**Background**

A railway operator's passenger service team wants a guide robot for its station concourses. A passenger chooses a destination on a touch screen and takes hold of a grip. The robot then drives there at walking pace, and a lit sign tells the people around that it is guiding. Children, wheelchair users and travellers with luggage will use it, often in a crowd. A small builder of special machines will make 20 a year. It has no hard moulds, and one fitter assembles each robot with hand tools.

**Goals**

- Drive at 1 m/s on level floor, turn on the spot, climb 1 in 12 ramps and cross 5 mm floor joints.
- Run for 4 hours on a charge. Staff change the battery without removing the body covers.
- Turn screen and face at least 40 degrees to either side while the base stands still, without trapping fingers or forcing a passenger's hand.
- Stop before touching a person in its path, and before stairs and platform edges.
- Give staff an emergency stop that latches, and let them push the robot away when it is switched off.

**Constraints**

- At most 600 mm wide, 650 mm long and 1,200 mm high, to pass wide fare gates and let adults see over it.
- At most 50 kg, so that two people can lift it over a step.
- Grip between 650 and 850 mm above the floor. It carries a resting hand of 100 N and a passenger leaning straight down with 250 N.
- A steady sideways push of 50 N at the top must not overturn it.
- Unheated concourse, 0 to 40 °C. Floors are polished stone, at times wet, with friction as low as 0.2.

---

**What a crowd does to a 40 kg guide**

I plan for 40 kg, or 392 N, and keep in mind that the build may reach 45 kg. Three cases shape the robot: a 250 N lean on a grip that stands ahead of the wheels, a 50 N push at 1,050 mm (53 N m), and braking on wet stone.

**Driven wheels amidships, castors at the corners**

With the driven wheels at the rear and two castors in front, the nose would swing about half a metre from the turning centre. I put the wheels under the torso's axis, so no corner swings out further than 360 mm, and add four castors.

Six wheels on a rigid floor don't work on ramps. Rolling forward, the castors touch 192 mm ahead of the axle and 251 mm behind it. At the foot of a 1 in 12 ramp the middle wheels would hang 192 × 251 / 443 / 12 = 9 mm in the air. So each drive sits on a swing arm that lets its wheel go 10 mm up and 17 mm down.

Each spring is pressed 48 mm at 1.39 N/mm and gives 67 N. Through the arm that is 67 × 196 / 140 = 94 N, and with the drive's own weight about 120 N under each tyre. The castors keep the rest: 152 N at 40 kg, 200 N at 45 kg.

**One bar against tipping**

Two free arms would be a mistake. Pushed sideways, the robot would lean on its near castors, whose line passes 148 mm beside the middle, while the far spring lifts the other side: 392 × 0.148 + 120 × 0.031 − 120 × 0.327 = 22 N m. So 21 N at the top would start to tilt it, by up to 3 degrees before the far arm meets its stop. Castors further out would help, but the front plates end 4 mm from the tray's cut corners and the rear ones at its side bends.

A steel tie bar, 40 × 15 × 233 mm, makes both arms swing together, so the near tyre receives the force of both springs. Even with every castor swung inward, the front ones to 112 mm, the robot now stands up to at least 240 × 0.179 + 152 × 0.112 = 60 N m, which is 57 N at the top. The bar twists under 120 × 0.14 = 17 N m, about 7 MPa. The tyres stand as far out as the skirt allows, on a track of 358 mm.

Stiffer springs would unload the castors. A full brake pitches the robot forward with 106 N × 0.315 m = 33 N m (the height of the centre of gravity is an estimate), and on level floor the castors hold (152 + 0.3 × 106) × 0.192 = 35 N m, as braking shifts 0.3 of its force from the tyres to them. A resting hand adds 100 × 0.07 = 7 N m and lifts the rear castors: the longer base asked for below must prevent that.

**Drives**

Climbing takes 33 N, rolling about 8 N, and speeding up at 1.5 m/s² 60 N. That is 101 × 0.075 / 2 = 3.8 N m a wheel, and the bought 24 V gear motor is rated for 4. At 45 kg it is 4.2 N m while speeding up, within the motor's peak of 10. At 140 rpm a 150 mm wheel gives 1.1 m/s.

The gearhead should carry no wheel load, so a 15 mm C45 axle runs in two 6002 bearings in the milled arm. If one wheel carries the robot and a leaning passenger, 642 N, the outer bearing sees 642 × 39.5 / 17 = 1.5 kN, about half its static rating.

**Stopping short of people and edges**

On wet stone the tyres pass about 45 N in all, which slows 45 kg at 1 m/s². With 0.1 s of delay the robot stops from 1.1 m/s in 0.6 + 0.11 = 0.71 m, still to be tested. The laser scanner's stop field is 1.0 m at that speed. The bumper strips stop it only after a touch.

Six optical sensors under the tray watch for edges. The front pair sees the floor 75 mm ahead of the castors, and a stop from 0.25 m/s takes about 60 mm. The robot therefore creeps near mapped edges, on slopes and in reverse. Down a 1 in 12 ramp the slope takes 37 of the tyres' 45 N, and the 8 N left would need about 200 mm to stop 45 kg from that speed. Down slopes the robot must therefore creep at 0.1 m/s, which takes 10 + 28 = 38 mm. It must slow to that on the level, before a mapped ramp begins, as on the ramp 8 N would take over 3 m to slow it from 1.1 m/s. The model still allows 0.25 m/s there.

**A neck that gives way to a hand**

A motor on the neck's axis would block the leads to the head. I set it 97.4 mm aside, with a 3:1 toothed belt to a hollow shaft. The head weighs about 6 kg, most of it within 175 mm of the axis. I take its inertia as 6 × 0.175² = 0.18 kg m², and bringing it to 60 degrees/s in a quarter second takes under 1 N m at the neck, where the drive is rated for 8.

What matters is the passenger. A slip hub set to 3 N m lets the head go at 9 N m, or 9 / 0.262 = 34 N across the grip. The belt then carries 9 / 0.0573 = 157 N of its 270 N. The 3 mm seam under the head is too narrow for a finger.

A 250 N lean puts 250 × 0.262 = 65 N m on the neck. Its bearings stand 49.5 mm apart and take 1.3 kN each. The shoulder and head plates are 10 mm aluminium, and the grip is bolted to a 60 × 60 × 8 mm angle.

**Frame and covers without hard moulds**

A bent tray of 3 mm galvanised steel carries everything. Slotted aluminium posts and laser-cut plates stand on it, so the covers carry no load between floor and grip.

- Skirt: large, and changing from an oblong to a circle, so it is vacuum formed in ABS over a simple tool.
- Torso: a plain cylinder. Flat ABS, cut and rolled warm, needs no mould.
- Head, pods, doors and sign surround: hollow shapes with bosses, sintered in PA12 and painted. At 20 a year this beats any tool.
- Sheet brackets: bent 5052. Arms, neck and hubs: 6061, milled or turned.

**Battery and leads**

The 24 V, 30 Ah pack slides on two runners over the motors. A clamp with two screws holds it, behind a locked rear door. The looms rise through two grommets in the waist plate. The head's six leads pass the neck's 28 mm bore, and a grommet above it takes their weight and twist.

Two fans blow out at the rear. At half their free flow, 38 m³/h, 130 W warms the air by about 10 K.

**Assembly and service**

One fitter builds the drives, neck, pods and face on the bench and brings each in as a unit. The drives go in from below, the battery from behind, the torso shells from the sides, and the skirt and bumpers go on last. In service the skirt stays on. With the robot raised, the plugs drawn and the screws under both spring guides out, the arms swing down until the wheels clear the skirt. Machine screws are locked with liquid, a nylon patch or a lock nut.

**Check against the brief**

- Size: met, 516 of 600 mm wide, about 590 of 650 mm long with the head at its worst angle, 1,050 of 1,200 mm high.
- Mass: 40 to 45 kg by estimate, which leaves 5 kg for the larger base asked for below. To be weighed.
- Speed and turning on the spot: met, 1.1 m/s against 1.
- Ramp: the torque is met. On wet stone the tyres pass 0.2 × 240 = 48 N against 41 N needed at 40 kg and 46 N at 45 kg, and less at the ramp's foot. At 50 kg it takes 51 N, so the larger base needs stronger springs. To be tested.
- 5 mm joints: within the arms' travel, but not met from rest on wet stone, where the front castors need 0.75 × 86 = 65 N and the tyres a friction of 0.38: the castors must be larger, and if the tyres stand against a joint, the robot must back off and take a run at it. When one wheel meets a joint alone, the tie bar makes the other hop and the robot turns a few degrees, which the steering must correct. To be tested.
- Running time: met on paper for a new pack, 720 Wh × 0.9 / 130 W = 5 h, which leaves a fifth for cold and age. The maker's data must bear that out, or the pack must grow.
- Battery change: met, through the rear door; the other covers stay on.
- Turning the face: met, 45 degrees each way. A hand on the grip feels at most 34 N, until the head meets its stops. If that forces a child's hand in trials, the hub must be set lower.
- Grip: met, 759 mm high. Straight ahead it lies 70 mm before the front castors, which hold 152 × 192 / 70 = 417 N against the 250 N lean. One elbow's M6 screw would take 250 × 122 / 11 = 2.8 kN, a quarter of an 8.8 screw's proof load.
- Sideways push: met, 57 N against 50.
- Stopping for people: to be tested on wet stone.
- Edges: not met. At a slant or in reverse one castor may hang over the edge before the robot stops. Before release the sensors must look past the castors' outer edges. That, and the stop from 0.1 m/s down a ramp, must be tested on wet stone.
- Emergency stop, and pushing when off: met while the battery holds some charge. The button latches until reset, and a spring-return key frees the wheel brakes for as long as staff hold it turned. With a flat pack they stay shut, so the drives still need a release by hand.
- Temperature: to be tested. On a 40 °C day the units inside must bear about 50 °C.

Two weak spots I can't accept: a steady sideways push of about 60 / 0.759 = 79 N on the body at grip height overturns the robot, and a forward pull of about 40 N on the grip makes it nod. Before release the base must become wider and longer within the 600 and 650 mm limits, with tyres and castors further out and the front castors also further forward, which adds mass and widens the turn; how far, and with what springs and arm travel, is to be worked out with the ramps and tested with pushes on the body and pulls on the grip. None of the changes asked for before release is in the model yet: it still has the smaller base and the edge sensors described above.

Still open: a full brake in reverse can lift the front castors for a moment, and one down a ramp the rear castors, which the new base must cure. Down a ramp the robot will take 10 s for each metre, which the operator has yet to judge. I accept that a belt change means unplugging the head's leads.

design.py (build123d, millimetres) builds the pieces and their assembly, and ends with product, the parts list, where each made piece names the folder of its shop programs. Its other words: bodies: what moves as one, the first standing still; joins: how the copies of a body hold; joints: a tree, each at 0 in the pose drawn; stops: copies that meet at the end of a range; loops: pins that close a linkage; couples: gears, screws, belts and cables; rolls: how it runs on the floor; springs: their two ends; cables: drawn only; order: each copy with the way it comes from, and how far; show: about six seconds of the product at work; along: threaded on before the wire is fixed; carries: the load of its use; yearly: how many are made in a year; spec: the ratings, loads, sizes and flows of such a product; drives: what moves each axis. Part 1 of 5:

FILE: design.py
"""Station guide robot: two driven wheels, four castors and a panning head. It faces -y; its left is +x."""

import math
from functools import cache

from build123d import *


# ---------------------------------------------------------------- Outer sizes
HEIGHT = 1050
R = 175  # torso and head
WALL = 3  # all covers
SEAM, LOOSE_SEAM, NECK_GAP, GLUE_GAP = 0.3, 0.8, 3, 0.1  # between fixed covers, round those that come off, under the turning head, under a glued edge
BAND_LOW, BAND_TOP, WAIST, NECK, DOME = 52, 122, 337, 709, 832  # heights; DOME is the centre of the head's ball
TORSO_LOW, TORSO_TOP, HEAD_LOW = WAIST + 0.5, NECK - NECK_GAP / 2, NECK + NECK_GAP / 2
BASE_HALF, BASE_FRONT, BASE_REAR, BASE_CORNER = 202, -253, 295, 30  # at the band's top edge
DRAFT = 3  # of the band
SKIRT_INSET = 3.3  # the wall of the skirt's slopes, measured level
PANEL_HALF, SILL = 94, BAND_TOP - 0.5  # the dark band down the front, and its lower end
BULGE_R, BULGE_Y, LEDGE, LEDGE_ROUND, DOOR_TOP = 100, -133, 301, 3, 254
SCANNER_Y, SCANNER_D, SCANNER_FOOT, SCANNER_TOP = -206, 32, 35, 325
LOCK_Z = 144
BUMPER_Z, BUMPER_H, FRONT_BUMPER, SIDE_BUMPER, SIDE_BUMPER_Y = 94, 24, 354, 456, 32
SIGN_Y, SIGN_Z, SIGN_W, SIGN_H = -145, 539, 156, 302  # floor of the sign's recess
SENSOR_Z, SENSOR_D, NEAR_SENSOR, SIDE_SENSOR = 366, 16, 22.5, 67.5  # the dark holes above the waist; the last two in degrees from the front
POD_ROUND, POD_TOP = 20, 667
POD_SIDE = [(120, 647), (223, 647), (238, 625), (219, 480), (206, 462), (186, 454), (120, 454)]  # x and z, POD_ROUND inside the skin
POD_FLANKS = [((150, 73, 628), (164, 42, 470), (238, 42, 628)), ((150, 73, 628), (238, 42, 628), (172, 32, 647))]  # three points of each
POD_WINDOW, POD_WINDOW_X, POD_WINDOW_Z, POD_BEVEL = (24, 40), 215, 547, 6  # the bevel widens it toward the torso
LAMP_X, LAMP_Z, LAMP_LONG, LAMP_R = 176, 657, 66, 45  # half an egg on each pod
PAN = -25
FACE_Y, DECK_Z, DECK_SLOPE, DECK_RIM = 14, 899, 28, 9
EYE_X, EYE_Z, EYE_D, EYE_RING, EYE_LEDS, PUPIL = 85, 940, 63, 42, 16, 26
SCREEN_W, SCREEN_H, SCREEN_S = 190, 150, 82  # the opening; SCREEN_S runs down the deck to its middle
CHEEK_X, CHIN_HALF, CHIN_LOW, CHIN_NOSE, CHIN_ROUND = 90, 86, 737, -224, 7
GRIP_Y, GRIP_Z, GRIP_D, GRIP_LONG, GRIP_HALF, GRIP_END_T = -262, 759, 28, 100, 80, 22
SPEAKER_AT, SPEAKER_Z, SPEAKER_SEAT = 49, 765, 12
VISOR_Y, VISOR_LEAN, VISOR_T = -22, 13, 3  # its rim: place at the crown, and lean
CAP_FRONT, CAP_REAR, CAP_HALF, CAP_REAR_HALF, CAP_ROUND, CAMERA_Z = -20, 135, 37, 48, 12, 1029
CAP_SLOPE = 5
FRONT_CASTOR, CASTOR_D, CASTOR_TRAIL, CASTOR_HOOD, CASTOR_TURNS = (135, -215), 50, 23, (25, 22), (0, 0, -90, -90)  # the hood's reach and its height over the floor

# ---------------------------------------------------------------- Inner sizes, all of them
SHEET, PLATE, NECK_PLATE, BRACKET_T, FOAM_T = 3, 6, 10, 4, 5  # bent sheet, the waist's plate, the two plates that carry the head, brackets, foam
LEAD_HOLE, MOTOR_LEAD_HOLE, RAIL_WEB, RAIL_H, RAIL_LIP = 8, 20, 1.5, 4, 0.7
STRIP, STRIP_Z = (30, 130), 235  # behind the seams between the skirt's halves, above the tyres
TRAY_Z, TRAY_RIM, DOOR_STOP, DOOR_TAB = 70, 120, 126, 170  # underside, top of its flanges, and top and width of the tabs that the doors shut on
TRAY_TOP = TRAY_Z + SHEET
WAIST_PLATE_Z, SHOULDER_Z, HEAD_PLATE_Z = 321, 663, 707  # undersides
WAIST_TOP, SHOULDER_TOP, HEAD_TOP = WAIST_PLATE_Z + PLATE, SHOULDER_Z + NECK_PLATE, HEAD_PLATE_Z + NECK_PLATE
POST, POST_SLOT, POST_LIP, POST_DEEP, POST_THREAD = 20, 6, 1.8, 6.3, 16
POST_FACE, POST_ANGLE, FRONT_POST, REAR_POST = 168.5, 42, (75, -135), (114, 98)  # the battery slides out between the rear posts
SHELL_SCREW_Z, HATCH_SCREW_Z = (380, 611, 657), 500
REAR_CASTOR, CASTOR_HOLES = (165, 228), 48
WHEEL_D, RIM_D, TYRE_W, TRACK = 150, 130, 26, 358  # the tyres stand as far out as the skirt allows
ARCH_X, ARCH_R = (TRACK + TYRE_W) / 2 + 3, 7  # the tray's opening: its edge beside each tyre, and its corners
SLIDE, OVER, STRETCHED = 0.01, 0.01, 0.97  # a bearing's housing (H7) and its shaft (k5) are so much over size; rubber that grips has this share of its bar
AXLE_Z = WHEEL_D / 2
AXLE_D, AXLE_BEARING, AXLE_BEARING_W, AXLE_SPACER = 15, 32, 9, 8  # 6002
GEAR_X, GEAR_PCD, GEAR_PILOT, GEAR_SHAFT, FLANGE_T = TRACK / 2 - 68, 45, 32, 12, 6
ARM_X, ARM_T, ARM_R, ARM_LIP, ARM_LIP_D, ARM_SINK, LEVER_T = GEAR_X + FLANGE_T, 47, 30, 3, 25, 5.5, 30
HUB_X, HUB_T, HUB_NOSE = ARM_X + ARM_T - ARM_LIP, 20, 5
BEARING_X = HUB_X - 2 * AXLE_BEARING_W - AXLE_SPACER  # the inner one
COUPLING_D, COUPLING_L, COUPLING_DEEP, AXLE_THREAD, GEAR_KEY = 22, 20, 16, 14, (4.1, 13)  # GEAR_KEY: its slot's width and reach
WASHER_D, WASHER_T, WASHER_HOLE, WASHER_SINK = 24, 5, 6.6, 13.44
AXLE_X = BEARING_X - COUPLING_L
AXLE_L = HUB_X + HUB_T - 0.5 - AXLE_X
KEY_W, KEY_L, KEY_DEEP, KEYWAY_R, KEY_X = 5, 12, 3, AXLE_D / 2 + 2.3, HUB_X + 9  # DIN 6885 A
PIVOT_Y, PIVOT_Z, PIVOT_D, PIVOT_BOSS, BUSH_D = -140, 42, 10, 12, 12  # low and far ahead: braking takes only 0.3 of its force off the tyre
PIVOT_RISE, BUSH_WALL, BUSH_L = PIVOT_Z - AXLE_Z, (BUSH_D - PIVOT_D) / 2, 9
TIE, TIE_REACH, TIE_PITCH, TIE_FLOAT = (40, 15), 41, 26, 1  # the bar between the arms: section, middle from the pivot, its screws apart, end float of the right arm each way
TIE_PIN_D, TIE_PIN_L, TIE_SCREW_L, TIE_THREAD = 8, 40, 11, 23  # ISO 7379, 8 x 40, M6: shoulder and threaded end; the bar is tapped so deep
TIE_L, TIE_PIN_IN = 2 * ARM_X - TIE_FLOAT, TIE_PIN_L - LEVER_T
TIE_SEATS = (TIE_PIN_IN + 1, TIE_PIN_IN - 2 * TIE_FLOAT)  # on the left the heads clamp the arm; on the right the shoulders seat first
FORK_GAP, FORK_EAR, FORK_W, FORK_H, FORK_FLOOR, FORK_THREAD = LEVER_T + 2.4, 9, 26, 40, 6, 11
FORK_L = FORK_GAP + 2 * FORK_EAR
PIN_L, PIN_GROOVE, PIN_Z = FORK_L + 4, FORK_L + 0.3, TRAY_Z - PIVOT_Z
CIRCLIP_GROOVE = {10: (9.6, 1.1), 35: (33, 1.6), 40: (37.5, 1.85)}  # DIN 471: diameter and width
SPRING_Y, SPRING_Z, TAIL_T, TAIL_END, TAIL_HOLE = 56, 77, 10, 76, 18
BUMP, DROOP = 4, 7  # degrees: the wheels go 10 up and 17 down; the foot of a 1 in 12 ramp takes 9, of a 1 in 8 ramp 14
SPRING_D, SPRING_WIRE, SPRING_FREE, SPRING_COILS = 30, 2.2, 91, 8  # 67 N on the tail, 120 N under the tyre and still 72 N at full droop; the castors keep 200 N
BRIDGE_Z, BRIDGE_HALF, BRIDGE_WING, BRIDGE_FOOT, BRIDGE_REAR = 123, 100, 150, 30, 84  # BRIDGE_Z is its top
SPRING_TOP = BRIDGE_Z - SHEET
SPRING_L = SPRING_TOP - SPRING_Z
GUIDE_D, GUIDE_L, GUIDE_THREAD, BUMP_D, DROOP_D, SPRING_CAP_T = 10, 88, 12, 22, 28, 4
GUIDE_Z = SPRING_TOP - GUIDE_L
BUMP_Z, DROOP_Z = (  # where the tail meets the rim of each stop
    round(PIVOT_Z + (z - PIVOT_Z) / math.cos(math.radians(swing)) + (SPRING_Y + d / 2 - PIVOT_Y) * math.tan(math.radians(swing)), 1)
    for z, d, swing in ((SPRING_Z, BUMP_D, BUMP), (SPRING_Z - TAIL_T, DROOP_D, -DROOP))
)
DRIVE_PLUGS, DRIVE_SOCKET, DRIVE_PLUG_L = {"Motor plug": (-57, 30, (10, 16)), "Brake plug": (-83.5, 23, (7, 6)), "Encoder plug": (-92.5, 15, (12, 4))}, 5, 10  # place along the axle, radius, section
BATTERY, BATTERY_PLAY, BATTERY_STOP_LOW, CLAMP_LIP, CLAMP_DEEP = (180, 166, 165), 1, 86, 24, 36
RUNNER, RUNNER_T, RUNNER_L, RUNNER_HOLES = 25, 4, 330, (45, 145)  # angle 25 x 25 x 4; its holes from the middle
BATTERY_Z, CLAMP_Y = BRIDGE_Z + RUNNER_T, REAR_POST[1] + POST / 2
BATTERY_Y, BRIDGE_FRONT, BATTERY_TOP = CLAMP_Y - BATTERY_PLAY - BATTERY[1] / 2, CLAMP_Y - 2 * BATTERY_PLAY - BATTERY[1], BATTERY_Z + BATTERY[2]
CLAMP_TOP = BATTERY_TOP + 0.7 * FOAM_T  # the pad is squeezed by 30%
BATTERY_PLUG, BATTERY_PLUG_AT, PLUG_DEEP = (16, 36, 48), (55, 45), 20
BATTERY_DOOR_HALF, REAR_LOCK_Z, WAIST_REAR, BAND_SCREW_Z = 125, 145.5, 140, 113
PEG_D, PEG_L, PEG_SOCKET, PEG_LEAD, PEG_BOSS = 5, 7, 5.8, 2, 13
CLIFF_X, CLIFF_Y, CLIFF_INSET, CLIFF_SINK, CLIFF_L, CLIFF_TILT = (80, 120), -160, 22, 7, 12, 30  # in front and behind; at the sides; from the band; under the tray; degrees from plumb
HOLDER, HOLDER_WALL, HOLDER_HOLE = (40, 12, 12), 3, 10  # a cliff sensor's holder, and the tray's hole for its spigot
RANGE_SENSOR, RANGE_SINK, RANGE_TILT, RANGE_RIM = (22, 34, 11), 12, 30, 1.5  # in the pod's window; degrees down; width and thickness of the rim that it sits on
BUMPER_T, REAR_BUMPER_Y = 9, 263
SCANNER_BODY, SCANNER_Z = 40, 253
BUFFER_D, BUFFER_H, BUFFER_STUD = 15, 15, 10
RACK_Z = WAIST_TOP + BUFFER_H
NECK_BORE, NECK_LOOM, GROMMET_EYE, GROMMET_SLIT = 28, 20, 10, 1.5  # the bore passes the leads' plugs; the circle on which the leads rise
NECK_D, NECK_BEARING, NECK_BEARING_W, NECK_LAND = 40, 52, 7, 4  # 6808, located on the shaft and free to slide in the housing; the land lies under its circlip
FOOT_D, FOOT_BEARING, FOOT_BEARING_W = 35, 55, 10  # 6907, located both ways
HOUSING_D, HOUSING_PILOT, HOUSING_PCD, HOUSING_L, HOUSING_THREADS = 82, 58, 70, 50, (12, 10)
HOUSING_Z = SHOULDER_Z - HOUSING_L
NECK_STEP_D, NECK_FLANGE_D, NECK_FLANGE_T, NECK_PILOT, NECK_PCD, PULLEY_PCD, PULLEY_SINK, NECK_END = 43, 84, 10, 36, 70, 53, 4.5, 15
BELT_PITCH, BELT_TEETH, BELT_W, MOTOR_TEETH, NECK_TEETH, PULLEY_T = 5, 90, 15, 24, 72, 17  # HTD 5M: 157 N of its 270 N when the hub slips
PAN_X, PAN_SLIDE, PAN_RANGE = 97.4, 5, 45  # the motor's axis, and how far it slides each way
PAN_GEAR_D, PAN_GEAR_L, PAN_PILOT, PAN_PCD, PAN_SHAFT, PAN_MOTOR_L, PAN_BRAKE_L, PAN_ENCODER_L = 52, 80, 26, 40, 12, 85, 26, 14
STOP_R, STOP_POST_D, STOP_POST_L, STOP_THREAD, STOP_SLEEVE_D = 115, 14, 26, 12, 22
PAN_PLATE, PULLEY_FLANGE, PAN_SHAFT_L = (64, 96), 1.5, 32
SLIP_D, SLIP_SLEEVE, SLIP_WEB, SLIP_COLLAR, SLIP_SCREW_Z = 28, 19, 6, 12, 21.5  # the slip hub, in the motor's pulley
LINING_T, PRESSURE_T, DISC_H, DISC_T, SLIP_NUT_T = 1.5, 1.5, 1, 0.7, 3.5
LINING_Z = ((PULLEY_T - SLIP_WEB) / 2 - LINING_T, (PULLEY_T + SLIP_WEB) / 2)
DISC_Z = LINING_Z[0] - PRESSURE_T - DISC_H
PULLEY_Z = HEAD_PLATE_Z - NECK_FLANGE_T - PULLEY_T
PANE_Y, PANE, PANE_HOLES = SIGN_Y + WALL, (172, 328), (80, 316)  # sign window
SERVICE_OPENING, SERVICE_HOLES = (140, 270), (80, 286)
MODULE, CARRIER_T, CARRIER_STEP = (144, 96, 14), 2, 18
SCREEN, SCREEN_FEET = (206, 166, 24), (246, 56)
SCREEN_FRONT, SCREEN_BOSS = -0.65 * FOAM_T, 12  # the gasket is squeezed by 35%
SCREEN_BACK = SCREEN_FRONT - SCREEN[2]
VISOR_PAD, VISOR_PAD_H, VISOR_PAD_PITCH = (6, 2), 0.5, 30  # the pads under the visor's edge, and degrees between those on the face
VISOR_PAD_R, VISOR_BOND = R - VISOR_PAD[1], VISOR_PAD_H + GLUE_GAP
EYE_EARS, EYE_BOARD_D, EYE_DEEP, PCB = 38, 54, 10, 1.6
LAMP_BOARD, LAMP_BOARD_X, LAMP_HOLES = (36, 22), 203, 27
DRIVER, CONVERTER, COMPUTER, RADIO, AMPLIFIER, IMU = (130, 76, 34, 12), (88, 44, 30, 3), (176, 176, 56, 12), (96, 66, 26, 1), (72, 46, 20, 6), (36, 24, 14, 1)  # length, width, height, sockets
CONTROLLER, CONTROLLER_HOLES, CONTROLLER_X, STANDOFF = (80, 130), (70, 120), 96, 8
GRIP_ROOT, GRIP_BEND, GRIP_SPIGOT, GRIP_SPIGOT_L, GRIP_THREAD, GRIP_END_ROUND, COLLAR_T = -140, 17, 12, 8, 20, 10, 2
GRIP_ANGLE, GRIP_ANGLE_T, GRIP_PLAY = 60, 8, 1  # angle 60 x 60 x 8; round the elbows where they pass the chin
LOCK_D, LOCK_FLAT, LOCK_L, LOCK_CAM, LOCK_OFFSET = 16, 13.5, 16, 30, 7.5
SWITCH_BODY, SWITCH_DEEP, SOCKET_DEEP, FAN_T = 18, 47, 40, 25
GRIP_X = GRIP_HALF - GRIP_END_T / 2

UP = (Align.CENTER, Align.CENTER, Align.MIN)
DOWN = (Align.CENTER, Align.CENTER, Align.MAX)
CUT, KEEP = Mode.SUBTRACT, Mode.INTERSECT
FAR = 600
SIDES = (1, -1)  # left, right


def sin(degrees):
    return math.sin(math.radians(degrees))


def cos(degrees):
    return math.cos(math.radians(degrees))


def tan(degrees):
    return math.tan(math.radians(degrees))


def facing(origin, way, across=None):
    """A place whose z points along way."""
    return Plane(origin, x_dir=across, z_dir=way).location


def radial(angle, radius, z):
    """A place on the torso's cylinder, angle degrees from the front toward the left: z outward, y up."""
    return facing((radius * sin(angle), -radius * cos(angle), z), (sin(angle), -cos(angle), 0), (cos(angle), sin(angle), 0))


def block(x=(-FAR, FAR), y=(-FAR, FAR), z=(-FAR, 2 * FAR), mode=Mode.ADD):
    """A box between limits, in the part being built."""
    with Locations((sum(x) / 2, sum(y) / 2, sum(z) / 2)):
        Box(abs(x[1] - x[0]), abs(y[1] - y[0]), abs(z[1] - z[0]), mode=mode)


def rod(places, d, z0, z1, mode=Mode.ADD):
    """A cylinder from z0 to z1 at each place, in the part being built."""
    with Locations(*places), Locations((0, 0, (z0 + z1) / 2)):
        Cylinder(d / 2, abs(z1 - z0), mode=mode)


def bore(places, d, z0, z1):
    rod(places, d, z0, z1, CUT)


def grid(width, height, z=0):
    return [Pos(x * width / 2, y * height / 2, z) for y in SIDES for x in SIDES]


def pair(apart, z=0):
    return [Pos(x * apart / 2, 0, z) for x in SIDES]


def ring(d, count=4, start=45, z=0):
    return [Rot(0, 0, start + 360 * k / count) * Pos(d / 2, 0, z) for k in range(count)]


def each(*lists):
    """Every place of the last list within every place of the lists before it."""
    return lists[0] if len(lists) == 1 else [a * b for a in lists[0] for b in each(*lists[1:])]


def up(places, z):
    """The places, each moved along its own z."""
    return each(places, [Pos(0, 0, z)])


def under(places, z=0):
    """The places, moved along their z and turned over: for what is put in from the far side."""
    return each(places, [Pos(0, 0, z) * FLIP])


def plan(places):
    """The places as seen from above, on z = 0."""
    return [Pos(at.position.X, at.position.Y) for at in places]


def turned(*profile, mode=Mode.ADD):
    """An outline of radius and height revolved about z, in the part being built."""
    with BuildSketch(Plane.XZ) as half:
        with BuildLine():
            Polyline(*profile, close=True)
        make_face()
    revolve(half.sketch, Axis.Z, mode=mode)


def folded(plane, path, thickness):
    """Section of bent sheet: it lies left of path, with an inner radius of one thickness at each corner."""
    points = [Vector(p) for p in path]
    lefts = [Vector(0, 0, 1).cross(b - a).normalized() for a, b in zip(points, points[1:])]
    across = [(m + n) / (1 + m.dot(n)) * thickness for m, n in zip([lefts[0], *lefts], [*lefts, lefts[-1]])]
    with BuildSketch(plane) as section:
        with BuildLine():
            Polyline(*points, *[p + a for p, a in zip(points, across)][::-1], close=True)
        make_face()
        for p, a, m, n in zip(points[1:], across[1:], lefts, lefts[1:]):
            outside, inside = (p, p + a) if m.cross(n).Z > 0 else (p + a, p)
            fillet(section.vertices().sort_by_distance(outside)[0], 2 * thickness)
            fillet(section.vertices().sort_by_distance(inside)[0], thickness)
    return section.sketch


ORIGIN = [Location()]
FLIP = Rot(180, 0, 0)
DECK = Plane((0, FACE_Y, DECK_Z), x_dir=(1, 0, 0), z_dir=(0, -sin(DECK_SLOPE), cos(DECK_SLOPE)))  # y runs up the slope
VISOR_RIM = Plane((0, VISOR_Y, DOME + R), x_dir=(1, 0, 0), z_dir=(0, cos(VISOR_LEAN), -sin(VISOR_LEAN)))


# ---------------------------------------------------------------- The skin, as solid bodies
@cache
def skirt_body(inset=0.0, low=BAND_LOW):
    """A drafted band, and over it the change from a rounded oblong to the waist's circle."""
    with BuildPart() as body:
        for z, wall in [(low, WALL), (SILL, WALL), (BAND_TOP, inset)] if inset else [(low, 0), (BAND_TOP, 0)]:
            grow = (BAND_TOP - z) * tan(DRAFT) - wall
            with BuildSketch(Plane.XY.offset(z)), Locations((0, (BASE_FRONT + BASE_REAR) / 2)):
                RectangleRounded(2 * (BASE_HALF + grow), BASE_REAR - BASE_FRONT + 2 * grow, BASE_CORNER + grow)
        with BuildSketch(Plane.XY.offset(WAIST)):
            RectangleRounded(2 * (R - inset), 2 * (R - inset), R - inset - 0.5)
        loft(ruled=True)
    return body.part


@cache
def apron_body(inset=0.0):
    """The dark part of the skirt, with the round bulge under the scanner."""
    with BuildPart() as body:
        rod([(0, BULGE_Y)], 2 * (BULGE_R - inset), BAND_TOP + 1, LEDGE - inset)
        if not inset:
            fillet(body.edges().group_by(Axis.Z)[-1], LEDGE_ROUND)
        add(skirt_body(inset))
    return body.part


@cache
def pod_body(inset=0.0):
    with BuildPart() as body:
        with BuildSketch(Plane.XZ):
            Polygon(*POD_SIDE[::-1], align=None)
        extrude(amount=100, both=True)
        for side in SIDES:
            for flank in POD_FLANKS:
                a, b, c = (Vector(x, side * y, z) for x, y, z in flank)
                normal = (b - a).cross(c - a)
                split(bisect_by=Plane(a, z_dir=normal if normal.Y * side < 0 else -normal))
        offset(amount=POD_ROUND - inset, kind=Kind.ARC)
    return body.part


@cache
def lamp_body(inset=0.0):
    with BuildPart() as body:
        with BuildSketch(Plane.XY.offset(LAMP_Z)), Locations((LAMP_X, 0)):
            Ellipse(LAMP_LONG - inset, LAMP_R - inset)
            Rectangle(FAR, FAR, align=(Align.CENTER, Align.MIN), mode=CUT)
        revolve(axis=Axis((0, 0, LAMP_Z), (1, 0, 0)))
    return body.part


@cache
def head_body(inset=0.0, low=HEAD_LOW):
    r = R - inset
    with BuildPart() as body:
        with BuildSketch(Plane.YZ):
            with BuildLine():
                Polyline((0, DOME + r), (0, low), (r, low), (r, DOME))
                RadiusArc((r, DOME), (0, DOME + r), -r)
            make_face()
        revolve(axis=Axis.Z)
    return body.part


@cache
def chin_body(inset=0.0):
    with BuildPart() as body:
        block((CHIN_ROUND - CHIN_HALF, CHIN_HALF - CHIN_ROUND), (CHIN_NOSE + CHIN_ROUND, -120), (CHIN_LOW + CHIN_ROUND, DECK_Z))
        split(bisect_by=DECK.offset(-CHIN_ROUND), keep=Keep.BOTTOM)
        offset(amount=CHIN_ROUND - inset, kind=Kind.ARC)
    return body.part


@cache
def jaw_body(inset=0.0):
    """The head ahead of the face and under the sloping deck, with the chin."""
    with BuildPart() as body:
        add(head_body(inset, HEAD_LOW - inset))
        split(bisect_by=DECK.offset(-inset), keep=Keep.BOTTOM)
        if not inset:
            fillet(body.faces().filter_by(DECK).edges(), WALL)
        add(chin_body(inset))
        block(y=(-FAR, FACE_Y + WALL + inset), mode=KEEP)
    return body.part


@cache
def cap_body(inset=0.0):
    front, rear = CAP_HALF - CAP_ROUND, CAP_REAR_HALF - CAP_ROUND
    with BuildPart() as body:
        with BuildSketch(Plane.XY.offset(HEIGHT - CAP_ROUND)):
            Polygon((-front, CAP_FRONT + CAP_ROUND), (front, CAP_FRONT + CAP_ROUND), (rear, CAP_REAR - CAP_ROUND), (-rear, CAP_REAR - CAP_ROUND), align=None)
        extrude(amount=-130)
        split(bisect_by=Plane((0, CAP_FRONT + 2 * CAP_ROUND, HEIGHT - CAP_ROUND), z_dir=(0, sin(CAP_SLOPE), cos(CAP_SLOPE))), keep=Keep.BOTTOM)
        offset(amount=CAP_ROUND - inset, kind=Kind.ARC)
    return body.part


@cache
def sign_recess(grow=0.0):
    """The flared hollow in which the sign's window lies."""
    with BuildPart() as body:
        for y, wider, taller in ((SIGN_Y + grow, 0, 0), (SIGN_Y - 6, 10, 2.6), (SIGN_Y - 36, 10, 15.5)):
            with BuildSketch(Plane.XZ.offset(-y)), Locations((0, SIGN_Z)):
                Rectangle(SIGN_W + 2 * (wider + grow), SIGN_H + 2 * (taller + grow))
        loft(ruled=True)
    return body.part


# ---------------------------------------------------------------- Places and hole patterns
def on_band(way, along):
    """A place on the band's outside at the bumpers' height: z outward, y up. way: 0 front, 90 left, 180 rear, 270 right."""
    out = {0: -BASE_FRONT, 180: BASE_REAR}.get(way, BASE_HALF) + (BAND_TOP - BUMPER_Z) * tan(DRAFT)
    return Rot(0, 0, way) * facing((along, -out, BUMPER_Z), (0, -cos(DRAFT), sin(DRAFT)), (1, 0, 0))


HEAD = Rot(0, 0, PAN)
REAR = Rot(0, 0, 180)
BOTH = [Location(), REAR]
AXLES = [facing((0, 0, AXLE_Z), (side, 0, 0), (0, 1, 0)) for side in SIDES]  # z outward, x rearward
FORKS = [Pos(side * (ARM_X + LEVER_T / 2), PIVOT_Y, TRAY_Z) * FLIP for side in SIDES]
FORK_HOLES = grid(FORK_GAP + FORK_EAR, 16)
PINS = each([Pos(0, PIVOT_Y, PIVOT_RISE)], AXLES)
PIN_SCREW = Pos((FORK_GAP + FORK_EAR) / 2, 0)
GUIDES = [Pos(side * (ARM_X + LEVER_T / 2), SPRING_Y) for side in SIDES]
CASTORS = [Pos(side * x, y, TRAY_Z) for x, y in (FRONT_CASTOR, REAR_CASTOR) for side in SIDES]
CASTOR_FORKS = [at * Rot(0, 0, turn) for at, turn in zip(CASTORS, CASTOR_TURNS)]
CASTOR_BOLTS = each(CASTORS, grid(CASTOR_HOLES, CASTOR_HOLES))
BRIDGE_HOLES = each([Pos(0, BRIDGE_FRONT - BRIDGE_FOOT + 12), Pos(0, BRIDGE_REAR + BRIDGE_FOOT - 12)], pair(160))
RUNNERS = [Pos(0, BRIDGE_FRONT + RUNNER_L / 2, BRIDGE_Z) * Rot(0, 0, side * 90) * Pos(0, -BATTERY[0] / 2 - BATTERY_PLAY - RUNNER_T) for side in SIDES]
RUNNER_SINKS = [Pos(way * x, 16, RUNNER_T) for way in SIDES for x in RUNNER_HOLES]
RUNNER_SCREWS = [at for at in each(RUNNERS, RUNNER_SINKS) if at.position.Y < BRIDGE_REAR]
BATTERY_AT = Pos(0, BATTERY_Y, BATTERY_Z)
BATTERY_SOCKET = facing((BATTERY_PLUG_AT[0], BATTERY[1] / 2, BATTERY_PLUG_AT[1]), (0, 1, 0), (-1, 0, 0))
STOP_SCREWS = each([facing((0, BRIDGE_FRONT, 106), (0, -1, 0), (1, 0, 0))], pair(60))
CLAMP_SCREWS = each([facing((0, CLAMP_Y, CLAMP_TOP - CLAMP_DEEP + 12), (0, 1, 0), (-1, 0, 0))], pair(2 * REAR_POST[0]))
MOTOR_LEADS = [facing((side * 68, BRIDGE_REAR, 98), (0, 1, 0)) for side in SIDES]
LOWER_POSTS = [Pos(side * x, y) for x, y in (FRONT_POST, REAR_POST) for side in SIDES]
POST_ANGLES = (POST_ANGLE, -POST_ANGLE, 180 - POST_ANGLE, POST_ANGLE - 180)
UPPER_POSTS = [Rot(0, 0, a) * Pos(0, POST / 2 - POST_FACE) for a in POST_ANGLES]
FRONT_RAIL, SIDE_RAILS, REAR_BAND = on_band(0, 0), [on_band(90, SIDE_BUMPER_Y), on_band(270, -SIDE_BUMPER_Y)], on_band(180, 0)
FRONT_RAIL_HOLES, SIDE_RAIL_HOLES = pair(280) + pair(100), pair(400) + pair(200)
RAIL_SCREWS = each([FRONT_RAIL], FRONT_RAIL_HOLES) + each(SIDE_RAILS, SIDE_RAIL_HOLES)
BAND_SCREWS = each([REAR_BAND * Pos(0, BAND_SCREW_Z - BUMPER_Z)], pair(300))
RAIL_LEAD = 125  # the side and rear bumpers' leads go in through the band this far from a strip's middle, the front one's at the middle
BUMPER_LEADS = [FRONT_RAIL, SIDE_RAILS[0] * Pos(-RAIL_LEAD, 0), SIDE_RAILS[1] * Pos(RAIL_LEAD, 0), REAR_BAND * Pos(RAIL_LEAD, 0)]
FLANGE_OUTSIDE = -(WALL + 0.1) * cos(DRAFT)  # the tray's flanges, from a place on the band
SIDE_SLOPE = (BASE_HALF - R) / (WAIST - BAND_TOP)
STRIPS = [facing((side * (BASE_HALF - SKIRT_INSET - SIDE_SLOPE * (STRIP_Z - BAND_TOP)), 0, STRIP_Z), (-side, 0, -SIDE_SLOPE), (0, 1, 0)) for side in SIDES]
# The cliff sensors see the floor 61 away, 75 before the front castors, 104 behind the rear ones, and 24 outside and 160 before each tyre. Their window of 40 to 90 opens at a drop of 25 or a step of 18
CLIFFS = [Pos(side * x, y, TRAY_Z) * turn for x, y, turn in zip(CLIFF_X, (BASE_FRONT + CLIFF_INSET, BASE_REAR - CLIFF_INSET), BOTH) for side in SIDES]
CLIFFS += [Pos(side * (BASE_HALF - CLIFF_INSET), CLIFF_Y, TRAY_Z) * Rot(0, 0, side * 90) for side in SIDES]
CLIFF_FACE, HOLDER_SCREWS = facing((0, 0, -CLIFF_SINK), (0, -sin(CLIFF_TILT), -cos(CLIFF_TILT)), (1, 0, 0)) * Pos(0, 0, CLIFF_L), pair(HOLDER[0] - HOLDER[1])
SONARS = [radial(side * NEAR_SENSOR, R, SENSOR_Z) for side in SIDES]
DRIVE_SOCKETS = {name: facing((r, 0, z), (1, 0, 0), (0, 1, 0)) for name, (z, r, _) in DRIVE_PLUGS.items()}
DRIVER_AT, DRIVER_HOLES = Pos(0, 192, TRAY_TOP), grid(116, 56)
CONVERTERS, CONVERTER_HOLES = [Pos(side * 50, 259, TRAY_TOP) for side in SIDES], pair(72)
IMU_AT, IMU_HOLES = Pos(0, 131, TRAY_TOP), pair(24)
RAIL_AT, RAIL_L, RAIL_HOLES = Pos(0, -182, TRAY_TOP), 206, pair(180)
RACK_BUFFERS = grid(120, 198)
COMPUTER_X, COMPUTER_HOLES = -42, grid(100, 100)  # VESA 100
PLUGS = {  # on the controller board: x, y, and series with poles; only plugs with the same pin-out are alike
    "supply": (28, -38, "VH2"), "safety": (28, -27, "Micro-Fit2"), "pan brake": (28, -10, "PH2"), "clear": (28, 2, "PH3"), "inertial": (28, 16, "XH4"), "driver": (28, 33, "PH4"),
    "sonar front": (-31, -30, "XH3"), "host": (-31, -14, "PH4"), "neck encoder": (-31, 3, "XH4"), "eye left": (-31, 17, "XH2"), "eye right": (-31, 28, "XH2"), "sonar rear": (-31, 44, "XH3"),
    "lamp right": (-18, -57, "XH2"), "lamp left": (-6, -57, "XH2"), "sonar side": (12, -57, "XH3"), "fan right": (-21, 57, "XH2"), "fan left": (-10, 57, "XH2"), "pan": (12, 57, "XH6"),
}
RISER = 145  # the looms pass the waist plate this far to the left and right
LOOMS = {  # y and diameter of each cable there
    "left": {**{name: (PLUGS[name][1], 3) for name in ("supply", "safety", "clear", "inertial", "driver")}, "computer": (24.5, 5), "head": (42, 4), "status": (-18, 5)},
    "right": {"charge": (30, 6), "key": (18, 5), "sign": (-8, 5), "stop": (-22, 5), "reset 1": (-31, 2), "reset 2": (-37, 2), "release feed": (5, 3), "release": (42, 3)},
}
NECK_LEADS = {"eye left": 2.5, "eye right": 2.5, "head": LOOMS["left"]["head"][1], "audio": 3.5, "screen": 5, "camera": 3}  # diameters
NECK_PLACES = dict(zip(NECK_LEADS, ring(NECK_LOOM, len(NECK_LEADS), 0)))
RADIO_AT, RADIO_HOLES = Pos(-100, 0, SHOULDER_Z) * FLIP * Rot(0, 0, 90), pair(70)
SCANNER_AT, SCANNER_HOLES = Pos(0, SCANNER_Y, SCANNER_Z), [Pos(12, 12), Pos(-12, -12)]
SCANNER_LEAD = facing((0, -162, 283), (0, 1, 0))
SCANNER_SCREWS = each([Pos(0, -143)], pair(28))
LEDGE_SCREWS = each([Pos(0, -152)], pair(84))
DOOR_PEGS, HATCH_PEGS = each([Pos(0, -212)], pair(96)), each([Pos(0, -159)], pair(96))
DOOR_SLOPES = [math.degrees(math.atan((reach - R) / (WAIST - BAND_TOP))) for reach in (-BASE_FRONT, BASE_REAR)]
LOCKS = [
    turn * facing((0, (z - BAND_TOP) * tan(slope) - reach, z), (0, -cos(slope), sin(slope)), (1, 0, 0))
    for turn, reach, z, slope in zip(BOTH, (-BASE_FRONT, BASE_REAR), (LOCK_Z, REAR_LOCK_Z), DOOR_SLOPES)
]
PANE_AT = facing((0, PANE_Y, SIGN_Z), (0, 1, 0), (-1, 0, 0))  # z into the torso, y up
MODULES = [Pos(0, k * (MODULE[1] + 0.2)) for k in (1, 0, -1)]
MODULE_HOLES = [Pos(60, 36), Pos(-60, -36)]
CONTROLS = {"stop": Pos(0, 100), "reset": Pos(-40, 35), "key": Pos(40, 35), "charge": Pos(-40, -20), "network": Pos(40, -20), "release": Pos(0, 7.5)}
FANS, FAN_HOLES = each([Pos(0, -95)], pair(72)), grid(50, 50)
POD_SCREWS = [radial(90 + a, R, z) for a, z in ((0, 490), (14, 605), (-14, 605))]
POD_LEAD = radial(90, R, 635)
LAMP_AT, COVER_SCREWS = Pos(LAMP_BOARD_X, 0, POD_TOP + 4), [Pos(195, side * 19, POD_TOP) for side in SIDES]
PAN_MOTOR_AT, PAN_MOTOR_HOLES = Pos(PAN_X, 0, SHOULDER_TOP), ring(PAN_PCD)
PAN_PLATE_HOLES, SET_SCREW = [Pos(0, side * 38) for side in SIDES], facing((0, 0, SLIP_SCREW_Z), (-1, 0, 0))
NECK_SCREWS, HOUSING_SCREWS, PULLEY_SCREWS = ring(NECK_PCD, 6, 0), ring(HOUSING_PCD, 6, 30), ring(PULLEY_PCD)
STOP_ANGLE = PAN_RANGE + 2 + 2 * math.degrees(math.asin((STOP_SLEEVE_D + STOP_POST_D) / 4 / STOP_R))  # they meet 2 degrees past the range
PAN_STOPS = [Rot(0, 0, side * STOP_ANGLE) * Pos(0, STOP_R) for side in SIDES]
HEAD_STOP = Pos(0, STOP_R)
READER_AT, READER_HOLES = Pos(-40, 0) * Rot(0, 0, 90), each([Pos(0, 4)], pair(20))
CHEEK_LUGS, CHIN_LUGS = [Rot(0, 0, a) * Pos(0, -158) for a in (35, 78)], [Rot(0, 0, a) * Pos(0, -160) for a in (14, -14)]
HEAD_LUGS = CHEEK_LUGS + [Pos(-at.position.X, at.position.Y) for at in CHEEK_LUGS] + CHIN_LUGS
GRIP_BRACKET_AT, GRIP_FEET = Pos(0, GRIP_ROOT, HEAD_TOP), each([Pos(0, 35)], pair(130) + pair(50))
GRIP_FOOT_HOLES = plan(each([GRIP_BRACKET_AT], GRIP_FEET))
GRIP_SCREWS = [facing((side * GRIP_X, GRIP_ANGLE_T, GRIP_Z - HEAD_TOP), (0, 1, 0)) for side in SIDES]
AMPLIFIER_AT, AMPLIFIER_HOLES = Pos(0, 75, HEAD_TOP), pair(56)
PAN_PLATE_SCREWS, RADIO_SCREWS, AMPLIFIER_SCREWS = (plan(each([at], holes)) for at, holes in ((PAN_MOTOR_AT, PAN_PLATE_HOLES), (RADIO_AT, RADIO_HOLES), (AMPLIFIER_AT, AMPLIFIER_HOLES)))
CHIN_SCREWS = each([Pos(0, -198)], pair(60))
SCREEN_AT = DECK.location * Pos(0, -SCREEN_S, -WALL)
MIC_AT = DECK.location * Pos(0, -197, -WALL)
EYES = [facing((side * EYE_X, FACE_Y, EYE_Z), (0, -1, 0), (EYE_Z - DOME, 0, -side * EYE_X)) for side in SIDES]  # x square to the dome's radius
SPEAKERS, SPEAKER_HOLES = [radial(side * SPEAKER_AT, R - SPEAKER_SEAT, SPEAKER_Z) for side in SIDES], grid(33, 33)
VISOR_PADS = [Pos(0, FACE_Y, DOME) * Rot(90, 0, k * VISOR_PAD_PITCH) * Pos(0, VISOR_PAD_R) for k in range(-2, 3)]
DOME_ON_DECK = DECK.to_local_coords(Vector(0, 0, DOME))
VISOR_PADS += each([DECK.location * Pos(0, DOME_ON_DECK.Y)], pair(2 * math.sqrt(VISOR_PAD_R ** 2 - DOME_ON_DECK.Z ** 2)), [Rot(0, 0, 90)])
SHELL_Y = FACE_Y + WALL
LOW_BOSSES = [facing((side * 158, SHELL_Y, 745), (0, 1, 0)) for side in SIDES]
HIGH_BOSSES = [facing((side * 144, SHELL_Y + 10, 906), (0, 1, 0)) for side in SIDES]
CAP_SCREWS = [Pos(x, y, DOME + math.sqrt(R * R - x * x - y * y) - 9) for x, y in ((24, 45), (-24, 45), (0, 100))]
CAP_LEAD = Pos(0, 62, DOME + R)
CAMERA_AT = facing((0, CAP_FRONT, CAMERA_Z), (0, -1, 0), (1, 0, 0))
GRIP_AT = facing((0, GRIP_Y, GRIP_Z), (1, 0, 0), (0, 1, 0))


def pod_window():
    """A place in the middle of the window in the right pod's front."""
    a, b, c = (Vector(-x, -y, z) for x, y, z in POD_FLANKS[0])
    out = (b - a).cross(c - a).normalized()
    out = out if out.Y < 0 else -out
    a += out * POD_ROUND
    y = a.Y - (out.X * (-POD_WINDOW_X - a.X) + out.Z * (POD_WINDOW_Z - a.Z)) / out.Y
    return facing((-POD_WINDOW_X, y, POD_WINDOW_Z), out, Vector(0, 0, 1).cross(out))


# The range sensor sees the floor of the whole lane from 0.35 m before the bumper to 1.5 m: low things, and where the floor ends
RANGE_AT = facing((pod_window() * Pos(0, 0, -RANGE_SINK)).position, (0, -cos(RANGE_TILT), -sin(RANGE_TILT)), (1, 0, 0))


# ---------------------------------------------------------------- Covers
def skirt_half(way):
    """Half of the skirt with its base band. The halves stay on in service, as each has a door and the wheels come out below."""
    with BuildPart() as skirt:
        add(skirt_body())
        add(skirt_body(SKIRT_INSET), mode=CUT)
        block(y=(way * LOOSE_SEAM / 2, way * FAR), mode=KEEP)
        block((-PANEL_HALF, PANEL_HALF), (-FAR, 0), (SILL, FAR), CUT)
        block((-BATTERY_DOOR_HALF, BATTERY_DOOR_HALF), (0, FAR), (SILL, FAR), CUT)
        bore(RAIL_SCREWS + BAND_SCREWS, 5.5, -8, 2)
        bore(BUMPER_LEADS, 6, -8, 2)
    return skirt.part


@cache
def make_skirt_front():
    return skirt_half(-1)


@cache
def make_skirt_rear():
    return skirt_half(1)


@cache
def make_seam_strip():
    """Glued in the front half, it keeps the rear half in line"""
    with BuildPart() as strip:
        with BuildSketch():
            RectangleRounded(*STRIP, 4)
        extrude(amount=WALL)
    return strip.part


def pegs(places, z):
    """A door's coned pegs, standing on z, in the part being built"""
    with Locations(*places), Locations((0, 0, z + PEG_L - PEG_LEAD)):
        Cylinder(PEG_D / 2, PEG_L - PEG_LEAD, align=DOWN)
        Cone(PEG_D / 2, 1, PEG_LEAD, align=UP)


def peg_sockets(places, z):
    """Their countersunk sockets, which catch a peg 3.9 off its place"""
    bore(places, PEG_SOCKET, z, z + 10)
    with Locations(*places), Locations((0, 0, z)):
        Cone(PEG_SOCKET / 2 + PEG_LEAD, PEG_SOCKET / 2, PEG_LEAD, align=UP, mode=CUT)


def door_foot(band, lock):
    """The rebate that shuts on the tray's tab and the cam lock's hole with its two flats, in the part being built."""
    with Locations(band * Pos(0, 0, FLANGE_OUTSIDE)):
        Box(DOOR_TAB + 4, 2 * (DOOR_STOP - BUMPER_Z) / cos(DRAFT) + 0.4, 10, align=DOWN, mode=CUT)
    with BuildSketch(Plane(lock)) as hole:
        Circle(LOCK_D / 2 + 0.15)
        Rectangle(LOCK_FLAT + 0.3, 20, mode=KEEP)
    extrude(hole.sketch, 6, both=True, mode=CUT)


@cache
def apron_shell():
    with BuildPart() as shell:
        add(apron_body())
        add(apron_body(SKIRT_INSET), mode=CUT)
        block((LOOSE_SEAM - PANEL_HALF, PANEL_HALF - LOOSE_SEAM), (-FAR, 0), (SILL + LOOSE_SEAM, FAR), KEEP)
    return shell.part


@cache
def make_scanner_ledge():
    with BuildPart() as ledge:
        add(apron_shell())
        block(z=(DOOR_TOP + SEAM, FAR), mode=KEEP)
        for at in LEDGE_SCREWS:  # lugs that lie on the waist plate
            x, y = at.position.X, at.position.Y
            block((x - 8, x + 8), (-173, y + 7), (WAIST_TOP, WAIST_TOP + 4))
        add(apron_body(), mode=KEEP)
        bore(LEDGE_SCREWS, 5, WAIST_TOP, WAIST_TOP + 4)
        rod(DOOR_PEGS, PEG_BOSS, DOOR_TOP + SEAM, DOOR_TOP + 10)
        peg_sockets(DOOR_PEGS, DOOR_TOP + SEAM)
        bore([(0, SCANNER_Y)], SCANNER_FOOT + 1.5, LEDGE - 10, LEDGE + 5)
    return ledge.part


@cache
def make_door():
    with BuildPart() as door:
        add(apron_shell())
        block(z=(0, DOOR_TOP), mode=KEEP)
        rod(DOOR_PEGS, PEG_BOSS, DOOR_TOP - 10, DOOR_TOP)
        pegs(DOOR_PEGS, DOOR_TOP)
        door_foot(FRONT_RAIL, LOCKS[0])
    return door.part

@cache
def make_battery_door():
    """Unlocked, it swings out at its foot and drops off the hatch"""
    top, places = WAIST - LOOSE_SEAM, each([REAR], HATCH_PEGS)
    with BuildPart() as lugs:
        with Locations(*places), Locations((0, PEG_BOSS / 2, top)):
            Box(PEG_BOSS, 30, 8, align=(Align.CENTER, Align.MAX, Align.MAX))
        add(skirt_body(1), mode=KEEP)
    with BuildPart() as door:
        add(skirt_body())
        add(skirt_body(SKIRT_INSET), mode=CUT)
        with Locations(REAR_BAND * Pos(0, DOOR_STOP - BUMPER_Z)):  # a bead keeps the wall's thickness over the rebate
            Box(DOOR_TAB + 20, 10, 5, align=DOWN)
        block((LOOSE_SEAM - BATTERY_DOOR_HALF, BATTERY_DOOR_HALF - LOOSE_SEAM), (0, FAR), (SILL + LOOSE_SEAM, top), KEEP)
        add(lugs.part)
        pegs(places, top)
        door_foot(REAR_BAND, LOCKS[1])
    return door.part


def framing_band(screw_z):
    """The band that frames the sign, or the service plate behind, with two sonars at its foot; two countersunk screws at screw_z hold it on the posts."""
    edge = math.degrees(math.asin(PANEL_HALF / R))
    low, high = TORSO_LOW, TORSO_TOP
    with BuildPart() as frame:
        add(sign_recess(WALL))
        with Locations(PANE_AT * Pos(0, 0, -WALL / 2)):
            Box(*PANE, WALL)
        rod(SONARS, SENSOR_D + 4, -9, 0)
        rod(ORIGIN, 2 * R - WALL, low, high, KEEP)
    with BuildPart() as band:
        with BuildSketch(Plane.XZ.rotated((0, 0, -90 - edge))), Locations((R - WALL / 2, (low + high) / 2)):
            Rectangle(WALL, high - low)
        revolve(axis=Axis.Z, revolution_arc=2 * edge)
        for start in (edge - 2, -POST_ANGLE - 5):  # wings, clamped between posts and shells
            with BuildSketch(Plane.XZ.rotated((0, 0, start - 90))), Locations((R - WALL - 2, low)):
                Rectangle(4, HEAD_PLATE_Z - 3 - low, align=(Align.CENTER, Align.MIN))
            revolve(axis=Axis.Z, revolution_arc=POST_ANGLE + 7 - edge)
        add(frame.part)
        add(sign_recess(), mode=CUT)
        with Locations(PANE_AT):
            Box(SIGN_W, SIGN_H, 4 * WALL, mode=CUT)
        with Locations(radial(POST_ANGLE, POST_FACE, SIGN_Z), radial(-POST_ANGLE, POST_FACE, SIGN_Z)):
            Box(2 * POST, FAR, 5, align=DOWN, mode=CUT)  # flats on the posts
        bore(SONARS, SENSOR_D + 0.2, -16, 2)
        bore([radial(side * POST_ANGLE, R, z) for side in SIDES for z in sorted({*SHELL_SCREW_Z, screw_z})], 4.5, -10, 0)
        with Locations(*[radial(side * POST_ANGLE, R - WALL - 0.1, screw_z) for side in SIDES]):
            with Locations((0, 0, 1)):
                Cone(2, 5.5, 3.5, align=DOWN, mode=CUT)
    return band.part


@cache
def make_surround():
    bosses = each([PANE_AT], grid(*PANE_HOLES))
    with BuildPart() as surround:
        add(framing_band(SHELL_SCREW_Z[0]))
        rod(bosses, 10, -14, 0)
        add(sign_recess(), mode=CUT)
        bore(bosses, 2.8, -11, 0)
    return surround.part


@cache
def make_rear_hatch():
    """The service plate is screwed into its rebate from outside, and the battery door's pegs go into its foot"""
    inserts = each([PANE_AT], grid(*SERVICE_HOLES))
    with BuildPart() as lugs:
        with Locations(*HATCH_PEGS), Locations((0, PEG_BOSS / 2, TORSO_LOW)):
            Box(PEG_BOSS, 30, 10, align=(Align.CENTER, Align.MAX, Align.MIN))
        rod(ORIGIN, 2 * R - WALL, TORSO_LOW, TORSO_TOP, KEEP)
    with BuildPart() as hatch:
        add([framing_band(HATCH_SCREW_Z), lugs.part])
        with BuildSketch(Plane(PANE_AT)):
            Rectangle(*PANE)
            RectangleRounded(*SERVICE_OPENING, 4, mode=CUT)
        extrude(amount=WALL)
        rod(inserts, 11, 0, 10)
        bore(inserts, 5, 0, 8)
        peg_sockets(HATCH_PEGS, TORSO_LOW)
    return hatch.part


SHELL_EDGE = math.degrees(math.asin((PANEL_HALF + SEAM) / R))
SHELL_HOLES = [(POST_ANGLE, z, 5) for z in SHELL_SCREW_Z[1:]] + [(180 - POST_ANGLE, z, 5) for z in SHELL_SCREW_Z] + [(SIDE_SENSOR, SENSOR_Z, SENSOR_D + 0.2)]
SHELL_HOLES += [(math.degrees(math.atan2(at.position.X, -at.position.Y)), at.position.Z, d) for at, d in [(at, 4) for at in POD_SCREWS] + [(POD_LEAD, 14)]]


@cache
def make_torso_shell_left():
    with BuildPart() as shell:
        with BuildSketch(Plane.XZ.rotated((0, 0, SHELL_EDGE - 90))), Locations((R - WALL / 2, (TORSO_LOW + TORSO_TOP) / 2)):
            Rectangle(WALL, TORSO_TOP - TORSO_LOW)
        revolve(axis=Axis.Z, revolution_arc=180 - 2 * SHELL_EDGE)
        for angle, z, d in SHELL_HOLES:
            bore([radial(angle, R, z)], d, -6, 1)
    return shell.part


def mirrored(part):
    with BuildPart() as other:
        add(part)
        mirror(about=Plane.YZ, mode=Mode.REPLACE)
    return other.part


@cache
def make_torso_shell_right():
    return mirrored(make_torso_shell_left())


@cache
def make_pod_left():
    with BuildPart() as bosses:
        rod(POD_SCREWS, 10, -5, 100)
        add(pod_body(WALL / 2), mode=KEEP)
    with BuildPart() as pod:
        add(pod_body())
        add(pod_body(WALL), mode=CUT)
        add(bosses.part)
        bore(ORIGIN, 2 * R, 0, NECK)
        bore(POD_SCREWS, 2.8, -1, 13)
        rod(each([LAMP_AT], pair(LAMP_HOLES)), 7, -10, 0)  # the lamp's board
        bore(each([LAMP_AT], pair(LAMP_HOLES)), 2.3, -9, 0)
        bore([LAMP_AT], 12, -12, 0)
        bore(COVER_SCREWS, 3.4, -WALL - 1, 0)
    return pod.part


def range_well(grow=0.0):
    """The flared hollow from the range sensor's face to the pod's window."""
    with BuildPart() as body:
        for z in (0, RANGE_RIM):
            with BuildSketch(Plane(RANGE_AT).offset(z)):
                Rectangle(*[size + 2 * (grow - RANGE_RIM) for size in RANGE_SENSOR[:2]])
        with BuildSketch(Plane(pod_window() * Pos(POD_BEVEL / 2, 0, 0.5))):
            Rectangle(POD_WINDOW[0] + POD_BEVEL + 2 * grow, POD_WINDOW[1] + 2 * grow)
        loft(ruled=True)
    return body.part


@cache
def make_pod_right():
    (w, h, deep), wall = RANGE_SENSOR, 2
    with BuildPart() as well:
        add(range_well(RANGE_RIM + wall))
        with Locations(RANGE_AT):  # the sensor goes in from behind, up to the rim
            Box(w + 2 * wall, h + 2 * wall, deep, align=DOWN)
        split(bisect_by=Plane(pod_window()).offset(-1), keep=Keep.BOTTOM)
    with BuildPart() as pod:
        add(mirrored(make_pod_left()))
        add(well.part)
        add(range_well(), mode=CUT)
        with Locations(RANGE_AT):
            Box(w + SEAM, h + SEAM, deep, align=DOWN, mode=CUT)
    return pod.part


@cache
def make_lamp_cover():
    with BuildPart() as bosses:
        rod(COVER_SCREWS, 7, 0, LAMP_R)
        add(lamp_body(1), mode=KEEP)
        bore(COVER_SCREWS, 2.3, 0, 9)
    with BuildPart() as cover:
        add(lamp_body())
        add(lamp_body(2), mode=CUT)
        add(bosses.part)
        block(z=(LAMP_Z - 8, NECK), mode=KEEP)
        add(pod_body(), mode=CUT)
        bore(ORIGIN, 2 * (R + SEAM), 0, NECK)
    return cover.part


@cache
def jaw_shell():
    with BuildPart() as shell:
        add(jaw_body())
        add(jaw_body(WALL), mode=CUT)
        with BuildSketch(Plane.XZ.offset(-CHIN_NOSE)), Locations((GRIP_X, GRIP_Z), (-GRIP_X, GRIP_Z)):
            RectangleRounded(GRIP_END_T + 2 * GRIP_PLAY, GRIP_END_T + 2 * GRIP_PLAY, GRIP_END_ROUND + GRIP_PLAY)
        extrude(amount=12, both=True, mode=CUT)
    return shell.part


def lap_band(inset):
    """A skin 2 thick inside the head's wall, for the lips that lap the seams."""
    with BuildPart() as band:
        add(head_body(inset, HEAD_TOP + 8))
        add(head_body(WALL + SEAM + 2, HEAD_TOP), mode=CUT)
    return band.part


def lugs(places):
    """Feet on the head plate, in the part being built."""
    with Locations(*places), Locations((0, 7, HEAD_TOP)):
        Box(14, R - WALL / 2 + 7 - places[0].position.length, 5, align=(Align.CENTER, Align.MAX, Align.MIN))
    bore(places, 5, HEAD_TOP, HEAD_TOP + 5)


@cache
def make_face_panel():
    """The face with the eyes, the sloping deck with the screen's opening, and the top of the chin."""
    with BuildPart() as zone:
        block()
        split(bisect_by=DECK.offset(-DECK_RIM))
        block((-CHEEK_X, CHEEK_X), (-FAR, -100), (GRIP_Z, DECK_Z))
    with BuildPart() as behind:  # seats and bosses behind the face
        add(lap_band(WALL + SEAM))
        block(y=(SHELL_Y - 1, SHELL_Y + 5), z=(DECK_Z + 16, FAR * 2), mode=KEEP)
        rod(EYES, EYE_D + 5, -WALL - 3, -1)
        rod(each(EYES, pair(2 * EYE_EARS)), 8, -EYE_DEEP, -1)
        rod(HIGH_BOSSES, 11, -11, 0)
        add(head_body(WALL + SEAM), mode=KEEP)
    with BuildPart() as face:
        add(head_body(0.1))  # just within the deck's rounded rim
        block(y=(FACE_Y, SHELL_Y), mode=KEEP)
        split(bisect_by=DECK.offset(-WALL))
        add(behind.part)
        bore(EYES, EYE_D, -WALL, 1)
        bore(EYES, EYE_D - 7, -EYE_DEEP, 0)
        bore(each(EYES, pair(2 * EYE_EARS)), 2.3, -EYE_DEEP, -1.5)
        bore(HIGH_BOSSES, 5, -8, 0)
    with BuildPart() as bosses:
        rod(CHIN_SCREWS, 9, GRIP_Z, DECK_Z)
        split(bisect_by=DECK.offset(-1), keep=Keep.BOTTOM)
        bore(CHIN_SCREWS, 2.8, GRIP_Z, GRIP_Z + 14)
        rod(each([SCREEN_AT], grid(*SCREEN_FEET)), 9, -SCREEN_BOSS, 1)
        bore(each([SCREEN_AT], grid(*SCREEN_FEET)), 2.8, -SCREEN_BOSS, 0)
        rod([MIC_AT], 14, -6, 1)
        bore([MIC_AT], 9.9, -6, 0)
    with BuildPart() as panel:
        add(jaw_shell())
        add(zone.part, mode=KEEP)
        add(face.part)
        add(bosses.part)
        with Locations(*VISOR_PADS):  # they set the thickness of the visor's adhesive
            Box(*VISOR_PAD, 2 * VISOR_PAD_H)
        with BuildSketch(DECK):
            with Locations((0, -SCREEN_S)):
                RectangleRounded(SCREEN_W, SCREEN_H, 1.5)
        extrude(amount=-WALL - 1, mode=CUT)
        with BuildSketch(Plane(MIC_AT)):
            SlotOverall(9, 2)
        extrude(amount=WALL + 1, mode=CUT)
    return panel.part


@cache
def make_chin():
    with BuildPart() as chin:
        add(jaw_shell())
        block((-CHEEK_X, CHEEK_X), (-FAR, -100), (NECK, GRIP_Z - SEAM), KEEP)
        lugs(CHIN_LUGS)
        rod(CHIN_SCREWS, 12, CHIN_LOW + 1, GRIP_Z)
        bore(CHIN_SCREWS, 8, CHIN_LOW, GRIP_Z - 4)
        bore(CHIN_SCREWS, 4, CHIN_LOW, GRIP_Z)
    return chin.part
